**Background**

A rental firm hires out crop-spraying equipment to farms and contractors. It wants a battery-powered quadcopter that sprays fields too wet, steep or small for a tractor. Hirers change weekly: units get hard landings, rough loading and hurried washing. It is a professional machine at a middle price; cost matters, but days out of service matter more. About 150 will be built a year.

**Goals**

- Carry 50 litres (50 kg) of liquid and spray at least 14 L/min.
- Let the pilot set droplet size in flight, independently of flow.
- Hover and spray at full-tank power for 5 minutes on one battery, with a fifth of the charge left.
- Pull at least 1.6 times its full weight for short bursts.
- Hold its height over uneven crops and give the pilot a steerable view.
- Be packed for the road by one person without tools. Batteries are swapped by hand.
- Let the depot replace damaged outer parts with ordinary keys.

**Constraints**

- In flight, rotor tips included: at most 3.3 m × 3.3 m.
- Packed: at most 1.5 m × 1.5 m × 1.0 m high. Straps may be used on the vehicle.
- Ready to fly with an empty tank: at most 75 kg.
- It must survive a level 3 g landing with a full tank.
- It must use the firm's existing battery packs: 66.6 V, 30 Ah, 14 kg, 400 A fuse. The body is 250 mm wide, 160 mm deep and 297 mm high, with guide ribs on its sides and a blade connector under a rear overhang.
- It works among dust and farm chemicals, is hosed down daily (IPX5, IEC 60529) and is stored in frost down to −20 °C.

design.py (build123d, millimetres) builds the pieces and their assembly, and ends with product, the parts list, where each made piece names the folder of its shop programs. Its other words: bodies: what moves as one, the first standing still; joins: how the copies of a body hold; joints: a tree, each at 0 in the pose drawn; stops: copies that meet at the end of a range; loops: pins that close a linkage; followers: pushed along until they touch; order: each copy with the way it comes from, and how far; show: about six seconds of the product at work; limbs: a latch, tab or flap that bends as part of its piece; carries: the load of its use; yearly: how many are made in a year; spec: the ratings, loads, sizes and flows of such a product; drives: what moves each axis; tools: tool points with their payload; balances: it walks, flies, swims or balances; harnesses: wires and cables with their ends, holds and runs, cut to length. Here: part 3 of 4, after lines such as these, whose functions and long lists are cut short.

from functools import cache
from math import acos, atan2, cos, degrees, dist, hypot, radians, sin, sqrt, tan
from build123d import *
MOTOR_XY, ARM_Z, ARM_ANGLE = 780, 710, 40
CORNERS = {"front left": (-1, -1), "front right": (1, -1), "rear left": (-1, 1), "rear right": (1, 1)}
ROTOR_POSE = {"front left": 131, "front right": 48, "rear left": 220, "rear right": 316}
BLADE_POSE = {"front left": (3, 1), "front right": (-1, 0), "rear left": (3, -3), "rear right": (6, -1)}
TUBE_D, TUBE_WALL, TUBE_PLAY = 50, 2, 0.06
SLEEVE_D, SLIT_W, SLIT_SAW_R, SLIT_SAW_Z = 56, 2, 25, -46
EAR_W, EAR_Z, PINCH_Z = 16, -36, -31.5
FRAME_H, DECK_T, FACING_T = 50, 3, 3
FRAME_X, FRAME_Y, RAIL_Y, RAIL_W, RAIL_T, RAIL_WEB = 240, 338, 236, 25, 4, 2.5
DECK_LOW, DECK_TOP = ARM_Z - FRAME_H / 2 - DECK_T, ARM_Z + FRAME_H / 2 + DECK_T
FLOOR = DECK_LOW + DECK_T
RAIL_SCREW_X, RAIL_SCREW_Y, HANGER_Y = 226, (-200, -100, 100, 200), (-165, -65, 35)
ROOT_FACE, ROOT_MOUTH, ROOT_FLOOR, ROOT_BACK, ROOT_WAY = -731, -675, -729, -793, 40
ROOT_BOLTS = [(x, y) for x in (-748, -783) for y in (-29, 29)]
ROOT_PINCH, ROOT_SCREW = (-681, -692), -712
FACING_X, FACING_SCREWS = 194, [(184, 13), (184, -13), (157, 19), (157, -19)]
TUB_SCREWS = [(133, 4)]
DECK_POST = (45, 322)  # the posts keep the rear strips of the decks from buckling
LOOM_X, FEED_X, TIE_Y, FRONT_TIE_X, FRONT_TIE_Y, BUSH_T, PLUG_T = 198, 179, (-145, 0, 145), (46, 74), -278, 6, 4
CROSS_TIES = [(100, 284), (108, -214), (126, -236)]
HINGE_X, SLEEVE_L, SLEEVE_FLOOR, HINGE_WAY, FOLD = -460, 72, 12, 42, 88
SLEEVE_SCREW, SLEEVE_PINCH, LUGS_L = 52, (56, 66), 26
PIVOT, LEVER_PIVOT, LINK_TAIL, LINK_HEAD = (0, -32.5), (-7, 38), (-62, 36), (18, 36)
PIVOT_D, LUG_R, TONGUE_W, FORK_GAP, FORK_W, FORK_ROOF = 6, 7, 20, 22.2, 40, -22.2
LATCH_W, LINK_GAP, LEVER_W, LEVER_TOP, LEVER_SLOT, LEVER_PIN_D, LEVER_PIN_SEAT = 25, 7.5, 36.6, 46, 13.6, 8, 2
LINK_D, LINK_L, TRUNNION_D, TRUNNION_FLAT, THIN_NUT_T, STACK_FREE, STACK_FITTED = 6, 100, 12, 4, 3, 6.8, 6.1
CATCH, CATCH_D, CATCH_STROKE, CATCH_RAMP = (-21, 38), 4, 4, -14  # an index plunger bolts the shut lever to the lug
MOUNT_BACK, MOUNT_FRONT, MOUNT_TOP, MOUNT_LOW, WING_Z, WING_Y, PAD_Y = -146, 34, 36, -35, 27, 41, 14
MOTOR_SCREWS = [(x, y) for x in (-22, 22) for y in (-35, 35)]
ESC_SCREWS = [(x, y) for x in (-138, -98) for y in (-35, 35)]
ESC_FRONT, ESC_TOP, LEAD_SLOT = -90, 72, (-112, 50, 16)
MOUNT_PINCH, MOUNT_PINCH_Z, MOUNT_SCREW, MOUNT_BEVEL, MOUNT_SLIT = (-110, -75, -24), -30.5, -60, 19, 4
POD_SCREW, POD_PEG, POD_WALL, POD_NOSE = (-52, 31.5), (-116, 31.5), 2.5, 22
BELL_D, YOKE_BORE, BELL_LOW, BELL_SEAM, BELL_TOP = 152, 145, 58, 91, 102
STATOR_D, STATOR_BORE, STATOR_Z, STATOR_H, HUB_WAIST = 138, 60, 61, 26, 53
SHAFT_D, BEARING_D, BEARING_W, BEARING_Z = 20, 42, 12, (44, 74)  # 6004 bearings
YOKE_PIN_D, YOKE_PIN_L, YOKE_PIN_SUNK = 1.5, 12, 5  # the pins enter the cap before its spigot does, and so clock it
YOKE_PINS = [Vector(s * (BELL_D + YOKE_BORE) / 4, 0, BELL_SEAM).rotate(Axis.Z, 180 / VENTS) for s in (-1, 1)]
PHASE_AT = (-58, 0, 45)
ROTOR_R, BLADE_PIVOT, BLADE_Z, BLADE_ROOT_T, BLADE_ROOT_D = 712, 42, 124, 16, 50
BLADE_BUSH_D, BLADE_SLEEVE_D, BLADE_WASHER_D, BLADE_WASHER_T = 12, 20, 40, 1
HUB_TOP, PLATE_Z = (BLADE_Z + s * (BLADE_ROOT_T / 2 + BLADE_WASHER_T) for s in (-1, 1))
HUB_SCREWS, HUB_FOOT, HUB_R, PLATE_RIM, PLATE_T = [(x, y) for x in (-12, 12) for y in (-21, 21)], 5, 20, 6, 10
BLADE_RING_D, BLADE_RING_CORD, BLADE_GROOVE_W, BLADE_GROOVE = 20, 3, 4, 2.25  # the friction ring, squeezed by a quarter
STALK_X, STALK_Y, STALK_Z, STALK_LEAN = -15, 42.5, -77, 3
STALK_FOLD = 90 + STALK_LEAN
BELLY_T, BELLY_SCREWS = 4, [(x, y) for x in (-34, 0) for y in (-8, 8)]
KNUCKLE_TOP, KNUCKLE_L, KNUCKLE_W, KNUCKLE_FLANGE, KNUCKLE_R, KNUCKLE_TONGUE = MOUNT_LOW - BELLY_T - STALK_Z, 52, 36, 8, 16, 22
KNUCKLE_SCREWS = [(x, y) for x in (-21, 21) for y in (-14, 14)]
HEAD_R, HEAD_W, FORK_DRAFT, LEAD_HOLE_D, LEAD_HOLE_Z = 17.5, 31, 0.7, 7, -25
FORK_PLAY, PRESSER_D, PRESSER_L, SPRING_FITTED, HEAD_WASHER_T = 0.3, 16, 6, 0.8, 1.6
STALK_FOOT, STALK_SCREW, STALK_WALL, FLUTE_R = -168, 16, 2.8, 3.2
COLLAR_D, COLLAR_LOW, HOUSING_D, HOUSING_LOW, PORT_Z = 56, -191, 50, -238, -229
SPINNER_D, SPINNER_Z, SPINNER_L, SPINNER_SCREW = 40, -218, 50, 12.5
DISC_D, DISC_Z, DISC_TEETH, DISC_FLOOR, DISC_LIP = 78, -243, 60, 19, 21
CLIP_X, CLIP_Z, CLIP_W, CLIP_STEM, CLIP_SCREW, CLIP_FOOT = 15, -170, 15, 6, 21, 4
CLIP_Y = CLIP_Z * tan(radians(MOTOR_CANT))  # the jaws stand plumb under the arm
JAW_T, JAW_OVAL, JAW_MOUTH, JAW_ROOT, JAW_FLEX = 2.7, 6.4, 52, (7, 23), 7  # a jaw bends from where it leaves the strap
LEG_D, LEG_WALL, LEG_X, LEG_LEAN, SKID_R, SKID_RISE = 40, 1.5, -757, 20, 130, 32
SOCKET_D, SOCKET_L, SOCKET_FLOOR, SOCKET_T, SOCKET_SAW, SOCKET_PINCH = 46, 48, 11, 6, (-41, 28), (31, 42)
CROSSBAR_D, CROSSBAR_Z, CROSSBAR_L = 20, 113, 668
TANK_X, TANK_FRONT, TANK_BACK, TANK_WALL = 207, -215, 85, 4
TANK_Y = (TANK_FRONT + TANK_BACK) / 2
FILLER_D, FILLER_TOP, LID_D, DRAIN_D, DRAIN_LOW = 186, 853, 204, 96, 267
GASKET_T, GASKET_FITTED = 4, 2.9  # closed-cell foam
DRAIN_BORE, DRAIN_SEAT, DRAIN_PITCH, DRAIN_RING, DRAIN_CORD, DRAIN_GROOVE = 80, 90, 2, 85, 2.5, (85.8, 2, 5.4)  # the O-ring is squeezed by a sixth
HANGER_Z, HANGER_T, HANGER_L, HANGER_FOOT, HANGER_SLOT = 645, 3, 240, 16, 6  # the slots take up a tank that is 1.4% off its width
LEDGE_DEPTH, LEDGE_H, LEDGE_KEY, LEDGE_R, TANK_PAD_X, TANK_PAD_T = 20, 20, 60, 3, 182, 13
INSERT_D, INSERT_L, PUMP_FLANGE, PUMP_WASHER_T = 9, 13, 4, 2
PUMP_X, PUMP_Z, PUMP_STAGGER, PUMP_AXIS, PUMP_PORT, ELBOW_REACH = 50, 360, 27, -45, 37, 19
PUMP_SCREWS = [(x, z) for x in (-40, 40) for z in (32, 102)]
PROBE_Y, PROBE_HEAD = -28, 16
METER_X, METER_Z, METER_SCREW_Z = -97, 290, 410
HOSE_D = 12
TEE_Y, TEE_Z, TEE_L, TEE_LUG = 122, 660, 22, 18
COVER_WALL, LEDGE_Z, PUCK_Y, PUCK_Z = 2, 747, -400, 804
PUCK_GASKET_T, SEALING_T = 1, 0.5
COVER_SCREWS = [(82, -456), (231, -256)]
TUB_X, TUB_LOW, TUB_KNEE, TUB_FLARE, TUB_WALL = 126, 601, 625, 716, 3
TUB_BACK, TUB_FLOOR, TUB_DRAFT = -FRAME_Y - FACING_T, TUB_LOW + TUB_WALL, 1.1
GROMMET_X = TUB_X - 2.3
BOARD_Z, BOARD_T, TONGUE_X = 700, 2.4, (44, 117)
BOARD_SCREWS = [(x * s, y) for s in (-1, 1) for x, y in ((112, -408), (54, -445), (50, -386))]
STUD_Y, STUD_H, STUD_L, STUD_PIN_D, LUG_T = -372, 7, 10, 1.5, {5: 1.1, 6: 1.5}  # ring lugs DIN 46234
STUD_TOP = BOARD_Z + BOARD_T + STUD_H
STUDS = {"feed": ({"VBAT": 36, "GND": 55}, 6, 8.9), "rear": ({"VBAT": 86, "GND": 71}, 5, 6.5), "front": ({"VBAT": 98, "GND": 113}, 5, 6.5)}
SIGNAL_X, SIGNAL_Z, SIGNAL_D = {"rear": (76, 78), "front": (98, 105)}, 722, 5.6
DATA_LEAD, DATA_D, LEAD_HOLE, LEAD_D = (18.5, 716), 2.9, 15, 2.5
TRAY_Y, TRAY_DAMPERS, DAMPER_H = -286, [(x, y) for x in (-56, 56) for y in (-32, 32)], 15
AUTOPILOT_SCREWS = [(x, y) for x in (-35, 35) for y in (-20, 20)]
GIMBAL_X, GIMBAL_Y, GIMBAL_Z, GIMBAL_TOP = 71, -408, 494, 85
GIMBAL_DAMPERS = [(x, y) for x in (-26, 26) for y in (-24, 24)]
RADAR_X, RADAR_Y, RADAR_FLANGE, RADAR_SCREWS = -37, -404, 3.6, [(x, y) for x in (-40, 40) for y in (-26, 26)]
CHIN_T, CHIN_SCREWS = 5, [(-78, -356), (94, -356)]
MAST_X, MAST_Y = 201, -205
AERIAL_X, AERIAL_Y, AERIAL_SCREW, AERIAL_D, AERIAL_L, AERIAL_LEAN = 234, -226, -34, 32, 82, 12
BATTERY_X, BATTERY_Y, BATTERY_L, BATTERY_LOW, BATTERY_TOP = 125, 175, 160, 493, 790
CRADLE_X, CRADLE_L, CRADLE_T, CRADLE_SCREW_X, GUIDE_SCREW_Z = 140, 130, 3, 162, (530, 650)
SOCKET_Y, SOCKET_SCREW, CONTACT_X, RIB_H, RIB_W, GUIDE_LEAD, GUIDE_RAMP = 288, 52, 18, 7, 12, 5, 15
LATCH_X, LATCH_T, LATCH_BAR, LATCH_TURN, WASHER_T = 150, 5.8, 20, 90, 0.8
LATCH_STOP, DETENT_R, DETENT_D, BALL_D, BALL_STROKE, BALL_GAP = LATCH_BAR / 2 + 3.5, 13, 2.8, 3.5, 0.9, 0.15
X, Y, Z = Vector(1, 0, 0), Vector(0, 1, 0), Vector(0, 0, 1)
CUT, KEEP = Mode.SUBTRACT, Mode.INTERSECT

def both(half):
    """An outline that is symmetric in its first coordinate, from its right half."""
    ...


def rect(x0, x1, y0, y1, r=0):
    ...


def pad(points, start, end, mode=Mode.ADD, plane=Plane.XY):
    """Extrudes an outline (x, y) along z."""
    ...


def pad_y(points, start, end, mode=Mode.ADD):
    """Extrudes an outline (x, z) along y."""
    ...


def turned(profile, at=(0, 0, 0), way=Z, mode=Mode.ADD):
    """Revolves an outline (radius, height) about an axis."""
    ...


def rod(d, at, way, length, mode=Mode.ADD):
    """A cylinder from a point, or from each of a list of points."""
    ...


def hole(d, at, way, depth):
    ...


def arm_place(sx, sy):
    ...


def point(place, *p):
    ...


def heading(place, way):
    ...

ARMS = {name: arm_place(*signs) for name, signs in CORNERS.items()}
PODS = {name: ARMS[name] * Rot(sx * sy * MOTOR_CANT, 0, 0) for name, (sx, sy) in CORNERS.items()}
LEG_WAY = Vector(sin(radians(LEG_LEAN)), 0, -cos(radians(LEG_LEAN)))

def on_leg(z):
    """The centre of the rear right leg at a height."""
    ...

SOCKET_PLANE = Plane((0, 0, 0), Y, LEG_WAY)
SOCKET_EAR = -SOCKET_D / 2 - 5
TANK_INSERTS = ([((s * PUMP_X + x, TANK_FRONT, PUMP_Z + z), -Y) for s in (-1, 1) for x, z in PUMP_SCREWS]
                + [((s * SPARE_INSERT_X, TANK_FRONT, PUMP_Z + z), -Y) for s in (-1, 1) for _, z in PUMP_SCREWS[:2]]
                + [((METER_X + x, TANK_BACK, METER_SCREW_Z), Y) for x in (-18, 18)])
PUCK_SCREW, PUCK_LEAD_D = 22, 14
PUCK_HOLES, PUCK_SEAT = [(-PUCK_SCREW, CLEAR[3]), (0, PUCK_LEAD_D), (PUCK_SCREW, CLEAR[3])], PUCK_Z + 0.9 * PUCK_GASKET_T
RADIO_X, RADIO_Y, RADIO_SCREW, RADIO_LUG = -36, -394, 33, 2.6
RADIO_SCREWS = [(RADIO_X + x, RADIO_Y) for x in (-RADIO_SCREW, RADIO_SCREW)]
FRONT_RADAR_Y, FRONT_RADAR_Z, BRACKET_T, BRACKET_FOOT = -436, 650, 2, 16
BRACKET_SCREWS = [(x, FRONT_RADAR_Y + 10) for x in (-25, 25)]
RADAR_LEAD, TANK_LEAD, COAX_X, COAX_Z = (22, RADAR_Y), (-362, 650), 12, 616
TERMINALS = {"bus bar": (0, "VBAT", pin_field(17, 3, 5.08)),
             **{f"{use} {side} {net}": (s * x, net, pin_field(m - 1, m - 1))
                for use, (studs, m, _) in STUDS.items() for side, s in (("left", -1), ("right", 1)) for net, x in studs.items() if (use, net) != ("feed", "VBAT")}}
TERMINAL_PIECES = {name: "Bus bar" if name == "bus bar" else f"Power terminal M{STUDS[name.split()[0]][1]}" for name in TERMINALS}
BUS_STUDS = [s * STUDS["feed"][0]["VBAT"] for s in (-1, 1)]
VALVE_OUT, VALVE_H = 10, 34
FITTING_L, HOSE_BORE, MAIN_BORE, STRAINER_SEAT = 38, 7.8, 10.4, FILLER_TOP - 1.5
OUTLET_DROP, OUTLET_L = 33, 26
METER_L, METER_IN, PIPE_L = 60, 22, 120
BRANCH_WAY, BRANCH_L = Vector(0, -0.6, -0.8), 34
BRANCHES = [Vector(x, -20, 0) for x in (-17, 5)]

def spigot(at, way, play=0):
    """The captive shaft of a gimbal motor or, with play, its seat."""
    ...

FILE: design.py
@cache
def make_gimbal_yoke():
    with BuildPart() as yoke:
        rod(32, (0, 36, 0), Y, 7)
        pad([(0, 36), (0, 43), (-42, 43, 12), (-42, 0), (-35, 0), (-35, 36, 6)], -11, 11)
        turned([(0, -43), (17, -43), (18.5, -41), (18.5, -26), (17.5, -25), (18.5, -24), (18.5, -13.2), (0, -13.2)], way=X)
        spigot((0, 43, 0), Y)
        spigot((-13, 0, 0), -X, 0.05)
    return yoke.part


@cache
def make_camera():
    with BuildPart() as camera:
        pad_y(rect(-13, 31, -22, 26, 3), -22, 20)
        turned([(0, 0), (10, 0), (9, 6), (6, 6), (5, 4), (0, 5)], (9, -22, -1), -Y)
        for x, z in rect(-9.5, 27.5, -18.5, 22.5):  # the sunk screws of the front plate
            turned(rect(1.4, 2, 0, 1), (x, -22, z), Y, CUT)
            hole(1.2, (x, -22, z), Y, 1)
        spigot((-13, 0, 0), -X)
    return camera.part


# ---- Where each copy stands, what it moves with, and when it is fitted

places, bodies, order, joins, joints, stops, loops, followers, drives, limbs, harnesses = {}, {"frame": []}, [], [], [], [], [], [], [], [], []
WORLD = Location()
SCREW_NAMES = {"ISO4762": "Cap screw", "ISO7380": "Button screw"}
screw_sizes, stud_at = {}, {}


def facing(at, way):
    """Puts a piece's z axis along a direction."""
    return Plane(at, z_dir=way).location


def copy_of(piece, at, body):
    places.setdefault(piece, []).append(at)
    name = f"{piece}-{len(places[piece])}"
    bodies.setdefault(body, []).append(name)
    return name

class Bench:
    """Records steps of the order, in the coordinates of one sub-assembly."""

    def __init__(self, place=WORLD, body="frame", steps=order):
        self.place, self.body, self.steps = place, body, steps

    def on(self, shift=WORLD, body=None):
        return Bench(self.place * shift, body or self.body, self.steps)

    def aside(self, shift=WORLD, body=None):
        return Bench(self.place * shift, body or self.body, [])

    def step(self, names, way, travel):
        self.steps.append({"put": names, "from": heading(self.place, way), "travel": travel} if self.steps else {"put": names})
        return names

    def several(self, piece, spots, way=Z, travel=40):
        return self.step([copy_of(piece, self.place * at, self.body) for at in spots], way, travel)

    def put(self, piece, at=WORLD, way=Z, travel=60):
        return self.several(piece, [at], way, travel)[0]

    def unit(self, parts, at=WORLD, way=Z, travel=80):
        return self.step([copy_of(piece, self.place * at, body or self.body) for piece, body in parts], way, travel)

    def fasten(self, piece, points, way, travel=25):
        return self.several(piece, [facing(p, way) for p in points], way, travel)

    def screws(self, m, length, points, way, standard="ISO4762"):
        piece = f"{SCREW_NAMES[standard]} M{m}x{length}"
        screw_sizes[piece] = f"{standard} M{m}x{length}"
        return self.fasten(piece, points, way, length + 2)

    def buttons(self, m, length, points, way):
        return self.screws(m, length, points, way, "ISO7380")

    def pin(self, piece, clip, x, z, grip):
        name = self.put(piece, facing((x, grip / 2, z), Y), Y, grip + 6)
        self.put(clip, Plane((x, -grip / 2 - 0.22, z), -Z, -Y).location, Z, 8)
        return name

    def pressed(self, piece, points, way, into):
        joins.extend([name, into, "press"] for name in self.fasten(piece, points, way))

    def take(self, name, bench, way, travel):
        order.append({"group": name, "steps": bench.steps})
        self.step(["@" + name], way, travel)

    def detour(self, *moves):
        """The last step takes these moves, from its place outward."""
        self.steps[-1] = {"put": self.steps[-1]["put"], "path": [heading(self.place, move) for move in moves]}


def hinge(name, on, place, at, axis, **more):
    joints.append({"name": name, "type": "hinge", "on": on, "moves": name, "at": point(place, *at), "axis": heading(place, axis), **more})


def fold_point(x, z):
    """Where a point of the outer sleeve lies when the arm is folded."""
    c, s = cos(radians(FOLD)), sin(radians(FOLD))
    return (x * c + (z - PIVOT[1]) * s, PIVOT[1] - x * s + (z - PIVOT[1]) * c)


def lever_throw():
    head, crank, link = fold_point(*LINK_HEAD), dist(LEVER_PIVOT, LINK_TAIL), dist(LINK_TAIL, LINK_HEAD)
    span = dist(LEVER_PIVOT, head)
    bearing = [atan2(p[1] - LEVER_PIVOT[1], p[0] - LEVER_PIVOT[0]) for p in (LINK_TAIL, head)]
    return round(degrees(bearing[0] - bearing[1] - acos((crank ** 2 + span ** 2 - link ** 2) / (2 * crank * span))) % 360, 1)


SIDES = [Rot(0, 0, 180), WORLD]
BLADE_SWING = (-94, 130)  # until the shoulder meets the hub or the top plate
line = Bench()


def build_frame():
    deck = line.put("Bottom deck", Pos(0, 0, DECK_LOW))
    line.pressed("Clinch nut M4", [(s * (RAIL_SCREW_X - TEE_LUG), TEE_Y, FLOOR) for s in (-1, 1)], Z, deck)
    line.fasten("Deck post", [(x, y, FLOOR) for x, y in both([DECK_POST])], Z)
    line.buttons(4, 10, [(x, y, DECK_LOW) for x, y in both([DECK_POST])], -Z)
    for s in (-1, 1):
        side = line.aside()
        rail = side.put("Side rail", Pos(s * FRAME_X, 0, ARM_Z) * Rot(0, 90 - 90 * s, 0))
        side.pressed("Clinch nut M5", [(s * RAIL_SCREW_X, y, FLOOR + RAIL_T) for y in HANGER_Y], Z, rail)
        line.take(f"rail {rail[-1]}", side, Z, 40)
    line.screws(4, 8, [(s * RAIL_SCREW_X, y, DECK_LOW) for s in (-1, 1) for y in RAIL_SCREW_Y], -Z)
    for name, (sx, sy) in CORNERS.items():
        block = line.put("Root block A" if sx * sy > 0 else "Root block B", ARMS[name])
        joins.append([line.on(ARMS[name]).put("Loom bush", facing((ROOT_BACK, 0, 0), X), -X, 15), block, "press"])
    for piece, s in (("Front facing", -1), ("Rear facing", 1)):
        line.put(piece, Plane((0, s * FRAME_Y, ARM_Z), -s * X, s * Y).location, s * Y)
        line.buttons(4, 10, [(x, s * (FRAME_Y + FACING_T), ARM_Z + z) for x, z in both(FACING_SCREWS)], s * Y)

    gear = line.aside()
    bar = gear.put("Crossbar", facing((0, 0, CROSSBAR_Z), X))
    for s, side in zip((-1, 1), SIDES):
        skid = line.aside()
        hoop = skid.put("Skid hoop", side)
        stub = skid.put("Crossbar stub", Plane((s * on_leg(CROSSBAR_Z).X, 0, CROSSBAR_Z), s * X, Y).location, -s * X)
        # TIG weld, filler 4643; the weldment is solution-treated and aged to T6, then coated, before the sockets and the crossbar go on
        joins.extend([[stub, hoop, "weld"], [bar, stub, "glue"]])
        for sy in (-1, 1):
            top = skid.on(arm_place(s, sy) * Pos(LEG_X, 0, DECK_LOW - ARM_Z))
            joins.append([top.put("Leg socket", way=-LEG_WAY), hoop, "clamp"])
            top.screws(4, 16, [SOCKET_PLANE.from_local_coords((EAR_W / 2, SOCKET_EAR, t)) for t in SOCKET_PINCH], Y)
        gear.take(f"skid {hoop[-1]}", skid, s * X, 60)
    line.take("landing gear", gear, -Z, 80)
    line.screws(5, 20, [point(arm, x, y, DECK_LOW - SOCKET_T - ARM_Z) for arm in ARMS.values() for x, y in ROOT_BOLTS], -Z)

    bay = line.aside(Pos(0, BATTERY_Y, 0))
    bay.put("Battery cradle")
    for side in SIDES:
        bay.on(side).put("Battery guide", way=-X)
        bay.on(side).buttons(4, 16, [(CRADLE_X + CRADLE_T, y, z) for y in (-14, 14) for z in GUIDE_SCREW_Z], X)
    line.take("battery bay", bay, -Z, 80)
    bolts = [(s * CRADLE_SCREW_X, BATTERY_Y + y) for s in (-1, 1) for y in (-45, 45)]
    line.buttons(5, 16, [(x, y, FLOOR) for x, y in bolts], Z)
    line.fasten("Lock nut M5", [(x, y, DECK_LOW - CRADLE_T) for x, y in bolts], -Z)
    line.several("Radio aerial", [Pos(0, AERIAL_Y, DECK_LOW) * side * Pos(AERIAL_X, 0, 0) for side in SIDES], -Z, 20)
    line.buttons(4, 8, [(s * (AERIAL_X + AERIAL_SCREW), AERIAL_Y, FLOOR) for s in (-1, 1)], Z)


def build_nose():
    under = TUB_LOW - CHIN_T
    place = Pos(GIMBAL_X, GIMBAL_Y, GIMBAL_Z)
    gimbal = line.aside(place)
    parts = gimbal.unit([("Gimbal base", None), ("Gimbal arm", "camera pan"), ("Gimbal yoke", "camera roll"), ("Camera", "camera tilt")])
    for k, (name, on, axis, travel) in enumerate((("camera pan", "frame", Z, [-135, 135]), ("camera roll", "camera pan", Y, [-30, 30]), ("camera tilt", "camera roll", X, [-25, 90]))):
        hinge(name, on, place, (0, 0, 0), axis, range=travel)
        drives.append({"joint": name, "by": parts[k:k + 2], "rated": 0.06, "peak": 0.12, "speed": 90})
    gimbal.put("Gimbal plate", Pos(0, 0, GIMBAL_TOP))
    gimbal.buttons(3, 8, [(x, 0, GIMBAL_TOP + 2) for x in (-13, 13)], Z)
    gimbal.fasten("Damper", [(x, y, GIMBAL_TOP + 2) for x, y in GIMBAL_DAMPERS], Z)
    gimbal.buttons(4, 8, [(x, y, GIMBAL_TOP) for x, y in GIMBAL_DAMPERS], -Z)

    chin = line.aside()
    chin.put("Chin plate", Pos(0, 0, under))
    chin.take("gimbal", gimbal, -Z, 40)
    chin.buttons(4, 10, [(GIMBAL_X + x, GIMBAL_Y + y, TUB_LOW) for x, y in GIMBAL_DAMPERS], Z)
    chin.put("Radar", Pos(RADAR_X, RADAR_Y, under) * Rot(180, 0, 0), -Z)
    chin.buttons(3, 8, [(RADAR_X + x, RADAR_Y + y, under - RADAR_FLANGE) for x, y in RADAR_SCREWS], -Z)

    lookout = line.aside(Pos(0, FRONT_RADAR_Y, FRONT_RADAR_Z))
    lookout.put("Radar bracket", Pos(0, 0, TUB_FLOOR - FRONT_RADAR_Z))
    lookout.put("Radar", Rot(90, 0, 0), -Y)
    lookout.buttons(3, 12, [(x, -RADAR_FLANGE, z) for x, z in RADAR_SCREWS], -Y)
    lookout.fasten("Lock nut M3", [(x, BRACKET_T, z) for x, z in RADAR_SCREWS], Y)

    nose = line.aside()
    tub = nose.put("Nose tub")
    joins.append([nose.fasten("Grommet", [(GROMMET_X, *TANK_LEAD)], X)[0], tub, "snap"])
    nose.pressed("Lead bush", [(RADIO_X + x, TUB_BACK - 0.3, COAX_Z) for x in (-COAX_X, COAX_X)], -Y, tub)
    nose.pressed("Lead bush", [(x, y, TUB_LOW) for x, y in (RADAR_LEAD, (GIMBAL_X, GIMBAL_Y))], Z, tub)
    nose.take("chin", chin, -Z, 40)
    nose.take("front radar", lookout, Z, 160)
    nose.put("Radio", Pos(RADIO_X, RADIO_Y, TUB_FLOOR), travel=160)
    nose.buttons(4, 8, [(x, y, TUB_FLOOR) for x, y in CHIN_SCREWS], Z)
    nose.fasten("Washer M4", [(x, y, TUB_FLOOR + BRACKET_T) for x, y in BRACKET_SCREWS], Z)
    nose.buttons(4, 10, [(x, y, TUB_FLOOR + t) for t, screws in ((RADIO_LUG, RADIO_SCREWS), (BRACKET_T + WASHER_T, BRACKET_SCREWS)) for x, y in screws], Z)
    joins.append([line.put("Bulkhead", Plane.XZ.offset(-TUB_BACK).location, -Y, 130), "Front facing-1", "glue"])
    line.take("nose", nose, -Y, 140)
    line.screws(4, 12, [(x, TUB_BACK - TUB_WALL, ARM_Z + z) for x, z in both(TUB_SCREWS)], -Y)
    line.fasten("Board pillar", [(x, y, FLOOR) for x, y in BOARD_SCREWS], Z)
    line.fasten("Long pillar", [(x, y, FLOOR) for x, y in both(COVER_SCREWS[:1])], Z)
    press = line.aside(Pos(0, 0, BOARD_Z))
    board = press.put("Distribution board")
    for name, (x, _, _) in TERMINALS.items():
        block = press.put(TERMINAL_PIECES[name], Pos(x, STUD_Y, BOARD_T), travel=10)
        joins.append([block, board, "press"])
        stud_at.update(dict.fromkeys(BUS_STUDS if name == "bus bar" else [x], block))
    line.take("board", press, Z, 60)
    line.buttons(3, 6, [(x, y, BOARD_Z + BOARD_T) for x, y in BOARD_SCREWS], Z)


def build_hinge(name, hand):
    inner, arm = line.on(ARMS[name]), f"{name} arm"
    tube = inner.put("Inner tube", way=X, travel=70)
    inner.buttons(4, 6, [(ROOT_SCREW, -hand * SLEEVE_D / 2, 0)], -hand * Y)
    inner.screws(4, 16, [(x, hand * EAR_W / 2, PINCH_Z) for x in ROOT_PINCH], hand * Y)
    block = "Root block A" if hand > 0 else "Root block B"
    joins.append([f"{block}-{places[block].index(ARMS[name]) + 1}", tube, "clamp"])

    def clamp(bench, s):
        for side in (-1, 1):
            bench.buttons(4, 6, [(s * SLEEVE_SCREW, side * SLEEVE_D / 2, 0)], side * Y)
        bench.screws(4, 16, [(s * x, EAR_W / 2, PINCH_Z) for x in SLEEVE_PINCH], Y)

    joint = inner.on(Pos(HINGE_X, 0, 0))
    fixed = joint.put("Inner sleeve", way=X, travel=70)
    clamp(joint, -1)
    swing = joint.aside(body=arm)
    sleeve = swing.put("Outer sleeve")
    for s in (-1, 1):
        joins.append([swing.fasten("Hinge bush", [(0, s * TONGUE_W / 2, PIVOT[1])], s * Y)[0], sleeve, "press"])
    outer = swing.put("Outer tube", Pos(-HINGE_X, 0, 0), X, 70)
    clamp(swing, 1)
    joins.extend([[fixed, tube, "clamp"], [sleeve, outer, "clamp"]])
    joint.take(f"{name} outer arm", swing, X, 40)
    joint.pin("Hinge pin", "E-clip 5", *PIVOT, FORK_W)

    (x, z), rear = LINK_TAIL, CORNERS[name][0] * Y
    toggle, catch = joint.aside(body=f"{name} lever"), f"{name} catch"
    lever, link = toggle.put("Lock lever A" if rear.Y < 0 else "Lock lever B"), toggle.on(body=f"{name} link")
    link.put("Trunnion", Plane((x, 0, z), X, Y).location, Y, 35)
    stem = link.aside()
    for piece, at in (("Eye bolt", LINK_HEAD[0]), ("Thin nut M6", x + TRUNNION_FLAT + THIN_NUT_T)):  # with the lever shut, the nut is run up to the trunnion
        stem.put(piece, Plane((at, 0, z), Z, -X).location, -X, 30)
    link.take(f"{name} eye bolt", stem, X, 30)
    link.fasten("Spring stack", [(x - TRUNNION_FLAT, 0, z)], -X)
    link.fasten("Lock nut M6", [(x - TRUNNION_FLAT - STACK_FITTED, 0, z)], -X)
    joint.take(f"{name} toggle", toggle, Z, 30)
    for s in (-1, 1):
        joint.fasten("Lever screw", [(LEVER_PIVOT[0], s * (LATCH_W / 2 - LEVER_PIN_SEAT), LEVER_PIVOT[1])], s * Y)
    joint.on(body=arm).pin("Link pin", "E-clip 5", *LINK_HEAD, LATCH_W)
    seat = Vector(CATCH[0], 0, CATCH[1]) + rear * LEVER_W / 2
    _, bolt = joint.on(body=toggle.body).unit([("Catch body", None), ("Catch pin", catch)], facing(seat, rear), rear, 12)

    hinge(f"{name} lever", "frame", joint.place, (LEVER_PIVOT[0], 0, LEVER_PIVOT[1]), Y, range=[0, lever_throw()], after={catch: CATCH_STROKE, **stowed(name)}, holds_by=[bolt, fixed])
    joints.append({"name": catch, "type": "slide", "on": f"{name} lever", "moves": catch, "at": point(joint.place, *seat), "axis": heading(joint.place, rear), "range": [0, CATCH_STROKE]})
    hinge(f"{name} link", f"{name} lever", joint.place, (LINK_TAIL[0], 0, LINK_TAIL[1]), Y)
    hinge(arm, "frame", joint.place, (0, 0, PIVOT[1]), Y)
    loops.append({"between": [f"{name} link", arm], "at": point(joint.place, LINK_HEAD[0], 0, LINK_HEAD[1]), "axis": heading(joint.place, Y)})
    stops.append({"joint": f"{name} lever", "at": 0, "between": [lever, fixed]})
    return outer


def arm_bearing(name):
    out = heading(ARMS[name], X)
    return round(degrees(atan2(out.Y, out.X)))


def stowed_angle(name):
    """The rotor's turn that lays its hub across the arm."""
    return (arm_bearing(name) + 90 - ROTOR_POSE[name]) % 360


def laid_along(name):
    """Stalk and blades lie along the arm."""
    return {f"{name} stalk": STALK_FOLD, **{f"{name} blade {k}": angle - lag for k, (angle, lag) in enumerate(zip((90, -90), BLADE_POSE[name]), 1)}}


def stowed(name):
    return {f"{name} rotor": stowed_angle(name), **laid_along(name)}


def rotor_place(name):
    return PODS[name] * Rot(0, 0, ROTOR_POSE[name] - arm_bearing(name))


def build_pod(name, tube):
    arm, spin = f"{name} arm", f"{name} rotor"
    bell = line.aside(rotor_place(name), spin)
    yoke, magnets = bell.put("Rotor yoke"), bell.put("Magnets", way=-Z)
    bell.pressed("Yoke pin", [at - Z * YOKE_PIN_SUNK for at in YOKE_PINS], Z, yoke)  # the cap shrinks away from the steel yoke in frost
    cap, shaft = bell.put("Rotor cap"), bell.put("Rotor shaft", travel=70)  # the finished bell is balanced to G6.3, with putty inside the cap
    joins.extend([[shaft, cap, "press"], [yoke, cap, "press"], [magnets, yoke, "glue"]])

    pod = line.aside(PODS[name], arm)
    hub = pod.put("Stator hub")

    def bearing(z):
        outer, inner = pod.unit([("Bearing outer ring", None), ("Bearing inner ring", spin)], Pos(0, 0, z), -Z)
        joins.extend([[outer, hub, "press"], [inner, shaft, "press"]])

    bearing(BEARING_Z[1])
    pod.put("Outer spacer", way=-Z)
    pod.on(body=spin).put("Inner spacer", way=-Z)
    bearing(BEARING_Z[0])
    pod.put("Circlip", Pos(0, 0, BEARING_Z[0] - 1.8), -Z, 20)
    stator = pod.put("Stator")
    joins.append([stator, hub, "glue"])
    pod.take(f"{name} bell", bell, Z, 70)
    pod.on(body=spin).put("Shaft washer", Pos(0, 0, BEARING_Z[0] - 2), -Z, 20)
    pod.on(body=spin).screws(8, 16, [(0, 0, BEARING_Z[0] - 2)], -Z)
    mount = pod.put("Motor mount", way=-Z)
    pod.screws(5, 18, [(x, y, WING_Z) for x, y in MOTOR_SCREWS], -Z)

    tip = line.on(PODS[name], arm)
    tip.take(f"{name} pod", pod, X, 190)
    joins.append([mount, tube, "clamp"])
    for s in (-1, 1):
        tip.buttons(4, 6, [(MOUNT_SCREW, s * 28.5, 0)], s * Y)
    tip.screws(5, 25, [(x, PAD_Y, MOUNT_PINCH_Z) for x in MOUNT_PINCH], Y)
    joins.append([tip.fasten("Tube plug", [(MOUNT_FRONT, 0, 0)], X)[0], tube, "press"])
    hinge(spin, arm, PODS[name], (0, 0, STATOR_Z), Z)
    drives.append({"joint": spin, "by": [stator, magnets], "rated": 19, "peak": 29, "speed": 15000})  # 100 A and 153 A at 0.19 N m/A


def knuckle_place(name):
    sx, sy = CORNERS[name]
    return PODS[name] * Pos(STALK_X, sx * sy * STALK_Y, STALK_Z)


def stalk_place(name):
    sx, sy = CORNERS[name]
    return knuckle_place(name) * Rot(0, -STALK_LEAN, 0) * SIDES[sx * sy > 0]


def build_atomizer(name, hand):
    arm, swing, spin = f"{name} arm", f"{name} stalk", f"{name} disc"
    head = line.aside(stalk_place(name), swing)
    housing = head.put("Atomizer housing")
    motor = head.unit([("Atomizer motor", None), ("Atomizer rotor", spin)], travel=90)
    head.fasten("Sealing ring", [(s * SPINNER_SCREW, 0, SPINNER_Z - 5) for s in (-1, 1)], -Z)
    head.screws(3, 10, [(s * SPINNER_SCREW, 0, SPINNER_Z - 5 - SEALING_T) for s in (-1, 1)], -Z)
    joins.append([head.put("Shaft seal", Pos(0, 0, HOUSING_LOW + 2), -Z), housing, "press"])
    head.put("Drip valve", Pos(0, HOUSING_D / 2, PORT_Z), Y)
    disc = head.on(Pos(0, 0, DISC_Z), spin)
    disc.put("Atomizer disc", way=-Z)
    disc.fasten("Disc washer", [(0, 0, -6)], -Z)
    disc.buttons(3, 8, [(0, 0, -6.8)], -Z)  # the shaft's flat takes the torque, so one hand of thread serves both ways
    stalk = head.put("Stalk")
    for s in (-1, 1):
        head.screws(3, 10, [(s * STALK_SCREW, y, STALK_FOOT + 4) for y in (-STALK_SCREW, STALK_SCREW)], Z)
        head.detour(12 * Z, 40 * s * X)
    fork, face = Bench(knuckle_place(name), arm, head.steps), -KNUCKLE_TONGUE / 2 - PRESSER_L
    knuckle = fork.put("Knuckle")
    head.fasten("Washer M6", [(0, HEAD_W / 2, 0)], Y)
    head.buttons(6, 45, [(0, HEAD_W / 2 + HEAD_WASHER_T, 0)], Y)
    presser = head.fasten("Presser", [(0, -KNUCKLE_TONGUE / 2, 0)], -Y)[0]
    head.fasten("Disc spring", [(0, face, 0)], -Y)
    head.fasten("Lock nut M6", [(0, face - SPRING_FITTED, 0)], -Y)

    tip, belly, under = line.on(PODS[name], arm), Bench(PODS[name], arm, head.steps), MOUNT_LOW - BELLY_T
    belly.put("Belly plate", Pos(0, 0, under + BELLY_T / 2) * Rot(90 - 90 * hand, 0, 0))
    fork.buttons(4, 12, [(x, y, KNUCKLE_TOP + BELLY_T) for x, y in KNUCKLE_SCREWS], Z)
    strap = belly.on(Pos(CLIP_X, hand * CLIP_Y, 0))
    clip = strap.put("Stowage clip", way=-Z)
    strap.buttons(4, 16, [(0, s * CLIP_SCREW, MOUNT_LOW) for s in (-1, 1)], Z)
    strap.fasten("Lock nut M4", [(0, s * CLIP_SCREW, under - CLIP_FOOT) for s in (-1, 1)], -Z)
    tip.take(f"{name} atomizer", head, -Z, 40)
    tip.buttons(4, 12, [(x, y, under) for x, y in BELLY_SCREWS], -Z)
    tip.detour(-20 * Z, -80 * hand * Y)
    tip.put("Speed controller", way=-X)  # it slides onto the bullets of the phases
    tip.screws(4, 16, [(x, y, WING_Z) for x, y in ESC_SCREWS], -Z)
    for jaw, s in ((f"{name} jaw 1", 1), (f"{name} jaw 2", -1)):  # the leg spreads them on its way in
        root = Vector(0, s * JAW_ROOT[0], CLIP_Z + JAW_ROOT[1])
        box = [[x, y, z] for x, y, z in zip((-CLIP_W, CLIP_W), sorted((root.Y, s * LEG_D)), (CLIP_Z - 30, CLIP_Z + 30))]
        limbs.append({"name": jaw, "of": clip, "box": box, "at": point(places["Stowage clip"][-1], *root), "axis": heading(tip.place, s * X), "range": [0, JAW_FLEX]})
        followers.append({"joint": jaw, "between": [clip, f"Skid hoop-{1 + (CORNERS[name][0] > 0)}"], "toward": -1})
    hinge(swing, arm, knuckle_place(name), (0, 0, 0), Y, range=[0, STALK_FOLD], holds_by=[presser, knuckle])
    stops.extend({"joint": swing, "at": angle, "between": [stalk, knuckle]} for angle in (0, STALK_FOLD))
    hinge(spin, swing, stalk_place(name), (0, 0, DISC_Z), Z)
    drives.append({"joint": spin, "by": motor, "rated": 0.18, "peak": 0.35, "speed": 84000})  # 4 L/min at 14000 rpm take 0.15 N m


def close_frame():
    deck, under = line.aside(), DECK_TOP - DECK_T
    plate = deck.put("Top deck", Pos(0, 0, under))
    stop_screws = [(s * (LATCH_X + LATCH_STOP), BATTERY_Y - s * LATCH_STOP) for s in (-1, 1)]
    deck.pressed("Clinch nut M4", [(x, y, under) for x, y in stop_screws + both([(LATCH_X, BATTERY_Y), (SOCKET_SCREW, SOCKET_Y)])], -Z, plate)
    deck.fasten("RTK aerial", [(s * MAST_X, MAST_Y, DECK_TOP) for s in (-1, 1)], Z)
    deck.buttons(5, 10, [(s * MAST_X, MAST_Y, under) for s in (-1, 1)], -Z)
    deck.fasten("Damper", [(x, TRAY_Y + y, DECK_TOP) for x, y in TRAY_DAMPERS], Z)
    deck.buttons(4, 8, [(x, TRAY_Y + y, under) for x, y in TRAY_DAMPERS], -Z)
    deck.step([copy_of(piece, Pos(x, SOCKET_Y, DECK_TOP), "frame") for piece, x in (("Battery socket", 0), ("Battery contact", -CONTACT_X), ("Battery contact", CONTACT_X))], Z, 60)
    deck.buttons(4, 10, [(x, SOCKET_Y, DECK_TOP + 4) for x in (-SOCKET_SCREW, SOCKET_SCREW)], Z)
    line.take("top deck", deck, Z, 80)
    line.buttons(5, 12, [point(arm, x, y, DECK_TOP - ARM_Z) for arm in ARMS.values() for x, y in ROOT_BOLTS], Z)
    line.buttons(4, 10, [(x, y, DECK_TOP) for x, y in both([DECK_POST])], Z)
    line.buttons(4, 8, [(s * RAIL_SCREW_X, y, DECK_TOP) for s in (-1, 1) for y in RAIL_SCREW_Y], Z)
    for studs, m, _ in STUDS.values():
        line.fasten(f"Lock nut M{m}", [(s * x, STUD_Y, STUD_TOP + LUG_T[m]) for s in (-1, 1) for x in studs.values()], Z)
    line.fasten("Short pillar", [(x, y, DECK_TOP) for x, y in both(COVER_SCREWS[1:])], Z)
    joins.append([line.put("Cover gasket", Pos(0, 0, DECK_TOP)), plate, "glue"])
    tray = line.aside(Pos(0, TRAY_Y, DECK_TOP + DAMPER_H))
    tray.put("Avionics tray")
    tray.put("Autopilot", Pos(0, 0, 2))
    tray.buttons(3, 8, [(x, y, 0) for x, y in AUTOPILOT_SCREWS], -Z)
    line.take("autopilot", tray, Z, 60)
    line.on(tray.place).buttons(4, 8, [(x, y, 2) for x, y in TRAY_DAMPERS], Z)
    for name in CORNERS:
        tip = line.on(PODS[name], f"{name} arm")
        for piece, s in (("Pod half A", 1), ("Pod half B", -1)):
            tip.put(piece, way=s * Y, travel=90)
            tip.screws(4, 10, [(POD_SCREW[0], s * (WING_Y + POD_WALL), POD_SCREW[1])], s * Y)


PUMPS = {"left pump": Pos(-PUMP_X, TANK_FRONT, PUMP_Z), "right pump": Pos(PUMP_X, TANK_FRONT - PUMP_STAGGER, PUMP_Z)}
SUMP = Pos(0, TANK_Y, DRAIN_LOW)
METER = Pos(METER_X, TANK_BACK, METER_Z)
BRANCH = METER * Pos(0, -METER_L - PIPE_L, 0)


def build_tank():
    bench = line.aside()
    tank = bench.put("Tank")
    for side in (-Y, Y):
        bench.pressed("Tank insert", [at for at, out in TANK_INSERTS if out == side], side, tank)
    joins.extend([bench.put(piece, at, side), tank, "weld"] for piece, at, side in (("Filler ring", Pos(0, TANK_Y, 0), Z), ("Drain neck", SUMP, -Z)))
    bench.put("Sump ring", SUMP * Pos(0, 0, sum(DRAIN_GROOVE[1:]) / 2), -Z, 10)
    sump = line.aside(SUMP)
    sump.put("Sump cap")
    sump.put("Level switch", Pos(0, PROBE_Y, -7), -Z, 80)
    cock = sump.unit([("Sump outlet", None), ("Cock plug", "cock")], Pos(0, 0, -7), -Z)
    hinge("cock", "frame", SUMP, (0, 0, -7 - OUTLET_DROP), Z, range=[-90, 90], holds_by=cock)  # shut, to the pumps, to the drain spout
    bench.take("sump", sump, -Z, 80)
    for name, place in PUMPS.items():
        pump = line.aside(place)
        parts = pump.unit([("Pump", None), ("Pump rotor", name)])
        for side in SIDES:
            port = pump.on(Pos(0, PUMP_AXIS, 0) * side * Pos(PUMP_PORT, 0, 0))
            port.put("Brass elbow", way=X, travel=15)
            port.put("Hose fitting", Pos(ELBOW_REACH, 0, -ELBOW_REACH), -Z, 15)
        for x, z in PUMP_SCREWS:
            pump.put("Pump washer", facing((x, -PUMP_FLANGE, z), -Y), X * (x / abs(x)), 20)
        stands_off = name == "right pump"
        if stands_off:
            bench.on(place).fasten("Pump spacer", [(x, PUMP_STAGGER, z) for x, z in PUMP_SCREWS], -Y)
        bench.take(name, pump, -Y, 80)
        bench.on(place).screws(5, 40 if stands_off else 14, [(x, -PUMP_FLANGE - PUMP_WASHER_T, z) for x, z in PUMP_SCREWS], -Y)
        hinge(name, "frame", place, (0, PUMP_AXIS, 80), Z)
        drives.append({"joint": name, "by": parts, "rated": 0.3, "peak": 0.6, "speed": 21600})
    meter = line.aside(METER)
    meter.put("Meter plate", Plane((0, 0, 0), -X, Y).location)
    meter.put("Flow meter", way=-Y)
    meter.buttons(4, 10, [(x, 3, 8) for x in (-18, 18)], Y)
    meter.put("Brass pipe", facing((0, -METER_L, 0), -Y), -Y)
    meter.put("Branch fitting", METER.inverse() * BRANCH, -Y)
    for side in SIDES:
        bench.on(Pos(0, TANK_Y, DECK_LOW) * side).put("Tank hanger", Pos(TANK_X, 0, 0), X, 30)
    joins.extend([cushion, "Bottom deck-1", "glue"] for cushion in line.several("Tank pad", [Pos(s * TANK_PAD_X, TANK_Y, DECK_LOW - TANK_PAD_T) for s in (-1, 1)], -Z))
    line.take("tank", bench, -Z, 100)
    line.detour(-100 * Z, -4 * Y, -50 * Z, -26 * Y, -26 * Z, -70 * Y, -700 * Z)  # round the crossbar
    bolts = both([(RAIL_SCREW_X, y) for y in HANGER_Y])
    line.fasten("Washer M5", [(x, y, DECK_LOW - HANGER_T) for x, y in bolts], -Z)
    line.screws(5, 18, [(x, y, DECK_LOW - HANGER_T - 1) for x, y in bolts], -Z)
    line.take("flow meter", meter, Y, 240)
    line.fasten("Pump washer", [(METER_X + x, TANK_BACK + 3, METER_SCREW_Z) for x in (-18, 18)], Y)
    line.screws(5, 12, [(METER_X + x, TANK_BACK + 3 + PUMP_WASHER_T, METER_SCREW_Z) for x in (-18, 18)], Y)
    line.several("Hose tee", [Pos(0, TEE_Y, TEE_Z) * side * Pos(RAIL_SCREW_X, 0, 0) for side in SIDES], -Z)
    line.screws(4, 10, [(s * (RAIL_SCREW_X - TEE_LUG), TEE_Y, DECK_LOW - 4) for s in (-1, 1)], -Z)
    joins.append([line.put("Strainer", Pos(0, TANK_Y, STRAINER_SEAT), travel=100), "Filler ring-1", "rests"])
    lid = line.aside(Pos(0, TANK_Y, 0), "filler lid")
    joins.append([lid.put("Filler lid"), lid.put("Lid gasket", Pos(0, 0, FILLER_TOP + GASKET_FITTED), -Z), "press"])
    line.take("lid", lid, Z, 40)
    joints.append({"name": "filler lid", "type": "screw", "on": "frame", "moves": "filler lid", "at": [0, TANK_Y, FILLER_TOP], "axis": Z, "pitch": 6, "range": [0, 1440], "comes_out": True})

def finish():
    hood = line.aside()
    hood.put("Nose cover")
    hood.put("Puck gasket", Pos(0, PUCK_Y, PUCK_Z))
    hood.put("Satellite puck", Pos(0, PUCK_Y, PUCK_SEAT))
    hood.buttons(3, 8, [(x, PUCK_Y, PUCK_Z - COVER_WALL) for x in (-PUCK_SCREW, PUCK_SCREW)], -Z)
    line.take("nose cover", hood, Z, 100)
    line.fasten("Sealing washer", [(x, y, LEDGE_Z) for x, y in both(COVER_SCREWS)], Z)
    line.buttons(3, 6, [(x, y, LEDGE_Z + SEALING_T) for x, y in both(COVER_SCREWS)], Z)
    for name, (sx, sy) in CORNERS.items():
        rotor, hand = line.on(rotor_place(name), f"{name} rotor"), "CCW" if sx * sy > 0 else "CW"
        rotor.put("Blade hub")
        rotor.screws(5, 14, [(x, y, BELL_TOP + HUB_FOOT) for x, y in HUB_SCREWS], Z)
        for k, side in enumerate(reversed(SIDES), 1):
            root, lag = rotor.on(side * Pos(BLADE_PIVOT, 0, 0)), BLADE_POSE[name][k - 1]
            root.put("Blade bush")
            root.put("Blade washer", Pos(0, 0, HUB_TOP))
            wing = root.on(Pos(0, 0, BLADE_Z) * Rot(0, 0, lag), f"{name} blade {k}")
            _, blade = wing.unit([(f"Blade sleeve {hand}", None), (f"Blade {hand}", None)])
            washer = root.put("Blade washer", Pos(0, 0, PLATE_Z - BLADE_WASHER_T))
            root.put("Friction ring", Pos(0, 0, PLATE_Z + BLADE_GROOVE / 2))
            hinge(f"{name} blade {k}", f"{name} rotor", root.place, (0, 0, BLADE_Z), Z, range=sorted(sx * sy * a - lag for a in BLADE_SWING), holds_by=[washer, blade])
        rotor.put("Blade plate")
        rotor.screws(8, 40, [(s * BLADE_PIVOT, 0, PLATE_Z + PLATE_T) for s in (-1, 1)], Z)
    battery = line.on(body="battery").put("Battery", Pos(0, BATTERY_Y, 0), travel=300)
    for name, side in zip(("left latch", "right latch"), SIDES):
        post = line.on(Pos(0, BATTERY_Y, DECK_TOP) * side * Pos(LATCH_X, 0, 0))
        post.put("Washer M4")
        turning, detent = post.on(body=name), f"{name} ball"
        latch, (stop,) = turning.put("Battery latch", Pos(0, 0, WASHER_T)), post.screws(4, 8, [(LATCH_STOP, -LATCH_STOP, 0)], Z)
        post.put("Shoulder screw", Pos(0, 0, WASHER_T))
        _, ball = turning.unit([("Plunger body", None), ("Plunger ball", detent)], facing((DETENT_R, 0, BALL_GAP), -Z), Z, 25)
        hinge(name, "frame", post.place, (0, 0, 0), Z, range=[0, LATCH_TURN], holds_by=[ball, "Top deck-1"])
        joints.append({"name": detent, "type": "slide", "on": name, "moves": detent, "at": point(post.place, DETENT_R, 0, 0), "axis": Z, "range": [0, BALL_STROKE]})
        followers.append({"joint": detent, "between": [ball, "Top deck-1"], "toward": -1})
        stops.extend({"joint": name, "at": angle, "between": [latch, stop]} for angle in (0, LATCH_TURN))
    # The latches keep the battery down in flight; a hand carries it on its way out.
    joints.append({"name": "battery", "type": "slide", "on": "frame", "moves": "battery", "at": [0, BATTERY_Y, DECK_LOW], "axis": Z, "range": [0, 300], "comes_out": True, "holds_by": "hand", "after": {"left latch": LATCH_TURN, "right latch": LATCH_TURN}})
    stops.append({"joint": "battery", "at": 0, "between": [battery, "Battery cradle-1"]})


build_frame()
build_nose()
for corner, (east, north) in CORNERS.items():
    build_pod(corner, build_hinge(corner, east * north))
    build_atomizer(corner, east * north)
close_frame()
build_tank()
finish()


# ---- Wiring and hoses
# VBAT  66.6 V from the battery (400 A fuse, precharge), by two 25 mm2 pairs to the board: 230 A when it hovers and sprays with a full tank, 510 A for 10 s at full thrust
#       a bolted 10 mm2 pair to each motor controller: 52 A at hover, 65 A at the motor's rating, 122 A for 10 s; no fuse, since a quadcopter falls if one blows
#       four atomizers (4.2 A, 6.3 A fuses) and two pumps (1.8 A, 3 A fuses); each has its own driver, set by a pulse
# +12V  two regulators, 0.75 A each: radio and radars; gimbal and, behind a 0.25 A fuse, flow meter and level switch
# +5V   two regulators, either of which can carry the autopilot's 0.8 A; they feed nothing outside the nose. Each regulator has its own fuse
# CAN   three lines, with terminators in the units at their ends: the left controllers, the right controllers, and autopilot to battery with short stubs to radars and puck
# There is no stop button: the radio disarms the motors, and pulling the battery isolates them.

BUS = ["CANH", "CANL"]
ARM_BUS = {-1: ["CANH_LEFT", "CANL_LEFT"], 1: ["CANH_RIGHT", "CANL_RIGHT"]}
# the board's sockets: x, y, and the net of each pin
SOCKETS = {
    **{name: (x, STUD_Y, [net]) for name, (x, net, _) in TERMINALS.items()},
    **{f"{name} signal": (sx * SIGNAL_X[name.split()[0]][0], -411, [f"SPRAY{k}", "GND", "DISC", "GND", f"MOTOR{k}", "GND", *ARM_BUS[sx]]) for k, (name, (sx, _)) in enumerate(CORNERS.items(), 1)},
    "autopilot": (-22, -410, ["+5VA", "GND", "+5VB", "GND", *BUS, *ARM_BUS[-1], *ARM_BUS[1], "MOTOR1", "MOTOR2", "MOTOR3", "MOTOR4", "DISC", "VSENSE", "GND", "TX", "RX", "CAMERA", "PUMP1", "PUMP2", "FLOW", "LEVEL"]),
    "tank": (25, -410, ["VPUMP1", "GND", "PUMP1", "VPUMP2", "GND", "PUMP2", "+12VT", "GND", "FLOW", "+12VT", "GND", "LEVEL"]),
    "radio": (-24, -382, ["+12VA", "TX", "RX", "VIDEO", "GND"]),
    "front radar": (-12, -382, ["+12VA", *BUS, "GND"]),
    "ground radar": (-1, -382, ["+12VA", *BUS, "GND"]),
    "gimbal": (11, -382, ["+12VB", "CAMERA", "VIDEO", "GND"]),
    "puck": (0, -398, ["+5VB", *BUS, "GND"]),
    "battery": (DATA_LEAD[0], -398, BUS),
}
BULKHEAD_Y = TUB_BACK - PLUG_T / 2
BULLET = {"amps": 150, "mm2": 16}  # 8 mm, gold-plated
REFS = {name: f"J{k}" for k, name in enumerate(SOCKETS, 1)}
COLOURS = {"GND": "black", "CANH": "yellow", "CANL": "green"}


def socket(name, **more):
    return {"board": "Distribution board-1", "ref": REFS[name], "keyed": "labelled sleeves", **more}


def end(on, by, at, out, place=WORLD, row=None, **more):
    return {"on": on, "by": by, "at": point(place, *at), "out": heading(place, out), **({"row": heading(place, row)} if row else {}), **more}


def hold(at, along, place=WORLD, **how):
    return {**how, "at": point(place, *at), "along": heading(place, along)}


def way(*points, place=WORLD):
    return [point(place, *p) for p in points]


def wires(name, start, stop, size, amps, pins=None):
    """One wire from each of these pins of a socket to the other end's pins in turn."""
    nets = SOCKETS[name][2]
    chosen = [(pin, nets[pin - 1]) for pin in pins or range(1, len(nets) + 1)]
    supplies = ("+", "SPRAY", "VPUMP")
    return [[net, f"{start}.{pin}", f"{stop}.{k}", f"{size} {'red' if net.startswith(supplies) else COLOURS.get(net[:4], 'white')}", amps if net.startswith((*supplies, "GND")) else 0.01]
            for k, (pin, net) in enumerate(chosen, 1)]


def screened(name, start, stop, d, pins):
    """A cable of twisted pairs under a screen."""
    cores = [[net, str(pin), str(k), COLOURS.get(net[:4], "white"), 0.01] for k, pin in enumerate(pins, 1) for net in [SOCKETS[name][2][pin - 1]]]
    return [{"kind": f"{len(cores) // 2}x2x0.14 screened cable", "d": d, "from": start, "to": stop, "cores": cores}]


def bolted(use, s, lengths):
    """Ends, holds and runs of a pair, from its ring lugs through the bulkhead to the fork."""
    studs, m, d = STUDS[use]
    return ({net: end(stud_at[s * x], f"ring M{m}", (s * x, STUD_Y, STUD_TOP), Y, row=Z, mm2=25 if use == "feed" else 10, fitted_in_place=True) for net, x in studs.items()},
            {f"{net} wall": hold((s * x, BULKHEAD_Y, STUD_TOP + 1), Y, by="Bulkhead-1") for net, x in studs.items()},
            [[net, 18.2, f"{net} wall", length, "fork"] for net, length in zip(studs, lengths)])


def unit_lead(name, after, unit, run, size="AWG26 PTFE", amps=0.5, to_wall=None, cover="twisted", **holds):
    """to_wall: the length that leads over the board's edge to a dab of glue on the tub."""
    x = SOCKETS[name][0]
    if to_wall:
        holds["dab"] = hold((x, TUB_BACK - 4.8, 660), -Z, by="glue", on="Nose tub-1")
        run = [to_wall, *way((x, -366, 722)), "dab", *run]
    harnesses.append({"name": f"{name} lead", "after": after, "ends": {"board": socket(name, fitted_in_place="bush" in holds), "unit": unit}, "holds": holds,
                      "runs": [{"via": ["board", *run, "unit"], "cover": cover}], "wires": wires(name, "board", "unit", size, amps)})


def single(name, after, kind, d, a, b, run, holds=None, **more):
    harnesses.append({"name": name, "after": after, "ends": {"a": a, "b": b}, "holds": holds or {}, "runs": [["a", *run, "b"]], "cables": [{"kind": kind, "d": d, "from": "a", "to": "b", **more}]})


def hose(name, d, a, b, run, holds=None):
    single(f"{name} hose", "Strainer-1", "clear PU hose", d, a, b, run, holds, colour="clear")


def wire_arm(k, name, sx, sy):
    arm, pod, stalk, hand, use = ARMS[name], PODS[name], stalk_place(name), sx * sy, name.split()[0]
    lugs, holds, pair = bolted(use, sx, (50, 52) if sy < 0 else (72, 70))
    x, controller = SIGNAL_X[use][1], f"Speed controller-{k}"
    holds.update({"wall": hold((sx * x, BULKHEAD_Y, SIGNAL_Z), Y, by="Bulkhead-1"), "root": hold((ROOT_BACK + BUSH_T / 2, 0, 0), X, arm, by=f"Loom bush-{k}"),
                  "pod": hold((-170, 0, -2), X, arm), "plug": hold((MOUNT_FRONT - PLUG_T / 2, 0, 0), X, arm, by=f"Tube plug-{k}")})

    def coupling(out, mate):
        return {"by": "Deutsch 3", "body": f"{name} arm", "at": point(arm, 66, 0, -10), "out": out, "row": heading(arm, Y), "mates": mate, "fitted_in_place": True}

    if sy < 0:
        holds["fork"] = hold((sx * 100, -294, ARM_Z + 4), Y)
        inboard = [110, *way((sx * 132, -256, ARM_Z + 2))]
    else:
        holds["fork"] = hold((sx * FRONT_TIE_X[1], FRONT_TIE_Y, FLOOR + 6.9), Y, tie="Bottom deck-1")
        holds.update({f"tie {n}": hold((sx * LOOM_X, y, FLOOR + 6.9), Y, tie="Bottom deck-1") for n, y in enumerate(TIE_Y, 1)})
        holds["bend"] = hold((sx * CROSS_TIES[2][0], CROSS_TIES[2][1], FLOOR + 6.9), sx * X, tie="Bottom deck-1")
        inboard = [76, "bend", 140, *way((sx * 178, -214, 693)), "tie 1", 146, "tie 2", 146, "tie 3", 150, *way((sx * 182, 195, 700), (sx * 160, 240, 708))]
    harnesses.append({
        "name": f"{name} loom", "after": f"@{name} atomizer",
        "ends": {**lugs, "signal": socket(f"{name} signal", fitted_in_place=True), "atomizer": coupling(Z, f"{name} atomizer lead.loom"),
                 "power": end(controller, "bullet", (-115, 0, MOUNT_TOP), -Z, pod, X, pitch=10, **BULLET), "command": end(controller, "M5 4", (-97, 0, MOUNT_TOP), -Z, pod, X)},
        "holds": holds,
        "runs": [*pair, ["signal", 92, *way((sx * x, -388, 742)), "wall", 51 if sy < 0 else 74, "fork"],
                 {"via": ["fork", *inboard, "root", 665, *way((-700, 14, 0), (-600, -14, 0), (HINGE_X, 0, -8), (-350, 14, 0), (-250, -14, 0), place=arm), "pod"], "cover": "braid"},
                 ["pod", 69, "power"], ["pod", 90, *way((-122, 0, -12), place=arm), "command"],
                 {"via": ["pod", 210, *way((-110, 10, -14), place=arm), "plug", 72, *way((45, 0, 14), (56, 0, 27), place=arm), "atomizer"], "cover": "sleeve"}],
        "wires": [*wires(f"{name} signal", "signal", "atomizer", "AWG20 PTFE", 4.2, (1, 2, 3)), ["GND", "GND.1", "power.1", "10 mm2 silicone black", 65], ["VBAT", "VBAT.1", "power.2", "10 mm2 silicone red", 65]],
        "cables": screened(f"{name} signal", "signal", "command", 4, (5, 6, 7, 8))})
    harnesses.append({
        "name": f"{name} atomizer lead", "after": f"@{name} atomizer",
        "ends": {"loom": coupling(-Z, f"{name} loom.atomizer"), "motor": end(f"Atomizer motor-{k}", "lead", (0, 0, SPINNER_Z + SPINNER_L), Z, stalk)},
        "runs": [{"via": ["loom", 304, *way((68, hand * 12, -56), (48, hand * 52, -54), (16, hand * 72, -66), place=pod), *way((hand * 2, 32, -14), (0, 15, LEAD_HOLE_Z), (0, 0, -50), place=stalk), "motor"], "cover": "grey sleeve"}],
        "wires": wires(f"{name} signal", "loom", "motor", "AWG20 PTFE", 4.2, (1, 2, 3))})
    harnesses.append({
        "name": f"{name} phases", "after": controller,
        "ends": {"controller": end(controller, "bullet", (ESC_FRONT, 0, PHASE_AT[2]), X, pod, Y, pitch=9, **BULLET), "motor": end(f"Stator-{k}", "lead", PHASE_AT, -X, pod, Y, pitch=9)},
        "runs": [["controller", 18, "motor"]],
        "wires": [[net, f"controller.{n}", f"motor.{n}", f"16 mm2 silicone {colour}", 100] for n, (net, colour) in enumerate(zip("UVW", ("red", "yellow", "blue")), 1)]})

    ties = {}
    for n, ((tube, u), (clock, climb)) in enumerate(zip(TIE_STATIONS.items(), HOSE_TIES[name]), 1):
        ties[f"tie {n}"] = hold((u, 0, (TUBE_D + HOSE_D) / 2 + 0.2), (1, hand * climb, 0), arm * Rot(hand * clock, 0, 0), tie=f"{tube} tube-{k}")
    ties["stalk"] = hold((hand * 1.5, 21.8, -37), (-hand * 0.24, 0, -1), stalk, tie=f"Stalk-{k}")
    to_arm = [516, *way((sx * 222, -60, 660), (sx * 212, -226, 658), (sx * 240, -275, 657), (sx * 290, -328, 676))] if sy < 0 else [270, *way((sx * 250, 270, 650))]
    past_hinge, round_pod = ([length, *way(*[(u, hand * y, z) for u, y, z in points], place=arm)] for length, points in (routes.get(name, routes["usual"]) for routes in (PAST_HINGE, ROUND_POD)))
    hose(name, HOSE_D, end(f"Hose tee-{1 + (sx > 0)}", "fitting", (sx * RAIL_SCREW_X, TEE_Y + sy * TEE_L, TEE_Z), sy * Y),
         end(f"Drip valve-{k}", "fitting", (0, HOUSING_D / 2 + VALVE_OUT, PORT_Z + VALVE_H), Z, stalk), [*to_arm, "tie 1", *past_hinge, "tie 2", *round_pod, "stalk", 158], ties)


def wire_side(k, side, s):
    ends, holds, runs = bolted("feed", s, (73, 73))
    holds.update({f"tie {n}": hold((s * FEED_X, y, FLOOR + 8.3), Y, tie="Bottom deck-1") for n, y in enumerate(TIE_Y, 1)})
    holds["fork"] = hold((s * FRONT_TIE_X[0], FRONT_TIE_Y, FLOOR + 8.3), Y, tie="Bottom deck-1")
    holds.update({name: hold((s * x, y, FLOOR + 8.3), n * s * X, tie="Bottom deck-1") for name, n, (x, y) in zip(("rear", "front"), (-1, 1), CROSS_TIES)})
    ends["socket"] = end("Battery socket-1", "solder", (s * 40, SOCKET_Y, 704), s * X, row=Y, pitch=12)
    runs.append(["fork", 101, "front", 120, *way((s * 160, -200, 694)), "tie 1", 146, "tie 2", 146, "tie 3", 172, *way((s * 160, 195, 694), (s * 142, 240, 694)), "rear", 63, "socket"])
    feed = {"name": f"{side} feed", "after": "@top deck", "ends": ends, "holds": holds, "runs": runs,
            "wires": [["VBAT", "socket.1", "VBAT.1", "25 mm2 silicone red", 115], ["GND", "socket.2", "GND.1", "25 mm2 silicone black", 115]]}
    if s > 0:  # the battery's data go with the right pair
        ends.update(data=end("Battery socket-1", "solder", (40, SOCKET_Y, 722), X, row=Y, pitch=3), board=socket("battery", fitted_in_place=True))
        holds["wall"] = hold((DATA_LEAD[0], BULKHEAD_Y, DATA_LEAD[1]), Y, by="Bulkhead-1")
        runs += [["board", 72, *way((DATA_LEAD[0], -380, 728)), "wall", 77, "fork"], ["rear", 70, "data"]]
        feed["cables"] = screened("battery", "board", "data", DATA_D, (1, 2))
    harnesses.append(feed)
    x = RADIO_X + COAX_X * s
    single(f"{side} radio coax", "@nose", "coax", LEAD_D, end("Radio-1", "SMA", (x, RADIO_Y + 25, COAX_Z), Y, fitted_in_place=True), end(f"Radio aerial-{k}", "lead", (s * (AERIAL_X + AERIAL_SCREW - 8), AERIAL_Y, DECK_LOW - 3), -s * X),
           [12.3, "bush", 186 if s < 0 else 220, *way((x, -320, 620), (s * 70, -260, 672)), "dab", 63],
           {"bush": hold((x, TUB_BACK - 1.8, COAX_Z), Y, by=f"Lead bush-{k}"), "dab": hold((s * 130, AERIAL_Y - 2, DECK_LOW - 1.5), s * X, by="glue", on="Bottom deck-1")})
    single(f"{side} RTK coax", "@autopilot", "coax", LEAD_D, end("Autopilot-1", "SMA", (s * 46, TRAY_Y + 10, 764), s * X), end(f"RTK aerial-{k}", "lead", (s * MAST_X, MAST_Y - 12, DECK_TOP + 1.4), -Y),
           [122, *way((s * 135, -277, 765)), "deck", 67, *way((s * 186, -274, 744), (s * 199, -260, 746)), "dab", 23],
           {name: hold((s * x, y, DECK_TOP + 1.4), along, by="glue", on="Top deck-1") for name, x, y, along in (("deck", 166, -278, s * X), ("dab", MAST_X, -240, Y))})

    def port(n):
        return end(f"Hose fitting-{2 * k - (n < 0)}", "fitting", (n * (PUMP_PORT + ELBOW_REACH), PUMP_AXIS, -ELBOW_REACH - FITTING_L), -Z, PUMPS[f"{side} pump"])

    hose(f"{side} suction", HOSE_D, end("Branch fitting-1", "fitting", BRANCHES[2 - k] + BRANCH_WAY * BRANCH_L, BRANCH_WAY, BRANCH), port(-s),
         [314 if s < 0 else 331, *way((-106 - 10 * s, -180 - 4 * s, 208), (-58 - 7 * s, -232 - 8 * s, 171), (-4 - 6 * s, -268 - 13 * s, 222))])
    hose(f"{side} pressure", HOSE_D, port(s), end(f"Hose tee-{k}", "fitting", (s * RAIL_SCREW_X, TEE_Y, TEE_Z - TEE_L), -Z),
         [646 if s < 0 else 672, *way((s * 146, -228 - 14 * s, 252), (s * 183, -160, 270), (s * 208, -20, 362), (s * 222, 105, 540))])


def wire_nose():
    floor, board = TUB_LOW + TUB_WALL / 2, "@board"
    unit_lead("radio", board, end("Radio-1", "lead", (RADIO_X + 6, RADIO_Y + 12, TUB_FLOOR + 20), Z), [145, *way((-24, -366, 722), (-24, -352, 695))])
    unit_lead("front radar", board, end("Radar-2", "lead", (0, FRONT_RADAR_Y, FRONT_RADAR_Z), Y), [108, *way((-10, -375, 642))], amps=0.2, to_wall=98)
    unit_lead("ground radar", board, end("Radar-1", "lead", (RADAR_X + 41, RADAR_Y, TUB_LOW - CHIN_T - 8), X), [100, *way((14, -384, 632)), "bush", 27], amps=0.2, to_wall=98,
              bush=hold((*RADAR_LEAD, floor), -Z, by="Lead bush-3"))
    unit_lead("gimbal", board, end("Gimbal base-1", "lead", (GIMBAL_X, GIMBAL_Y, GIMBAL_Z + GIMBAL_TOP), Z), [120, *way((44, -380, 634)), "bush", 24.5], to_wall=98,
              bush=hold((GIMBAL_X, GIMBAL_Y, floor), -Z, by="Lead bush-4"))
    unit_lead("autopilot", "@autopilot", end("Autopilot-1", "Micro-Fit 2x12", (-22, TRAY_Y - 27, 764), -Y, row=X), [125, *way((-22, -392, 758))], "AWG24 PTFE", 0.8, cover="braid")
    unit_lead("puck", "@autopilot", end("Satellite puck-1", "JST GH 4", (0, PUCK_Y, PUCK_SEAT), -Z, row=X), [150, *way((4, -425, 738), (8, -440, 756), (4, -420, 776))], amps=0.1)
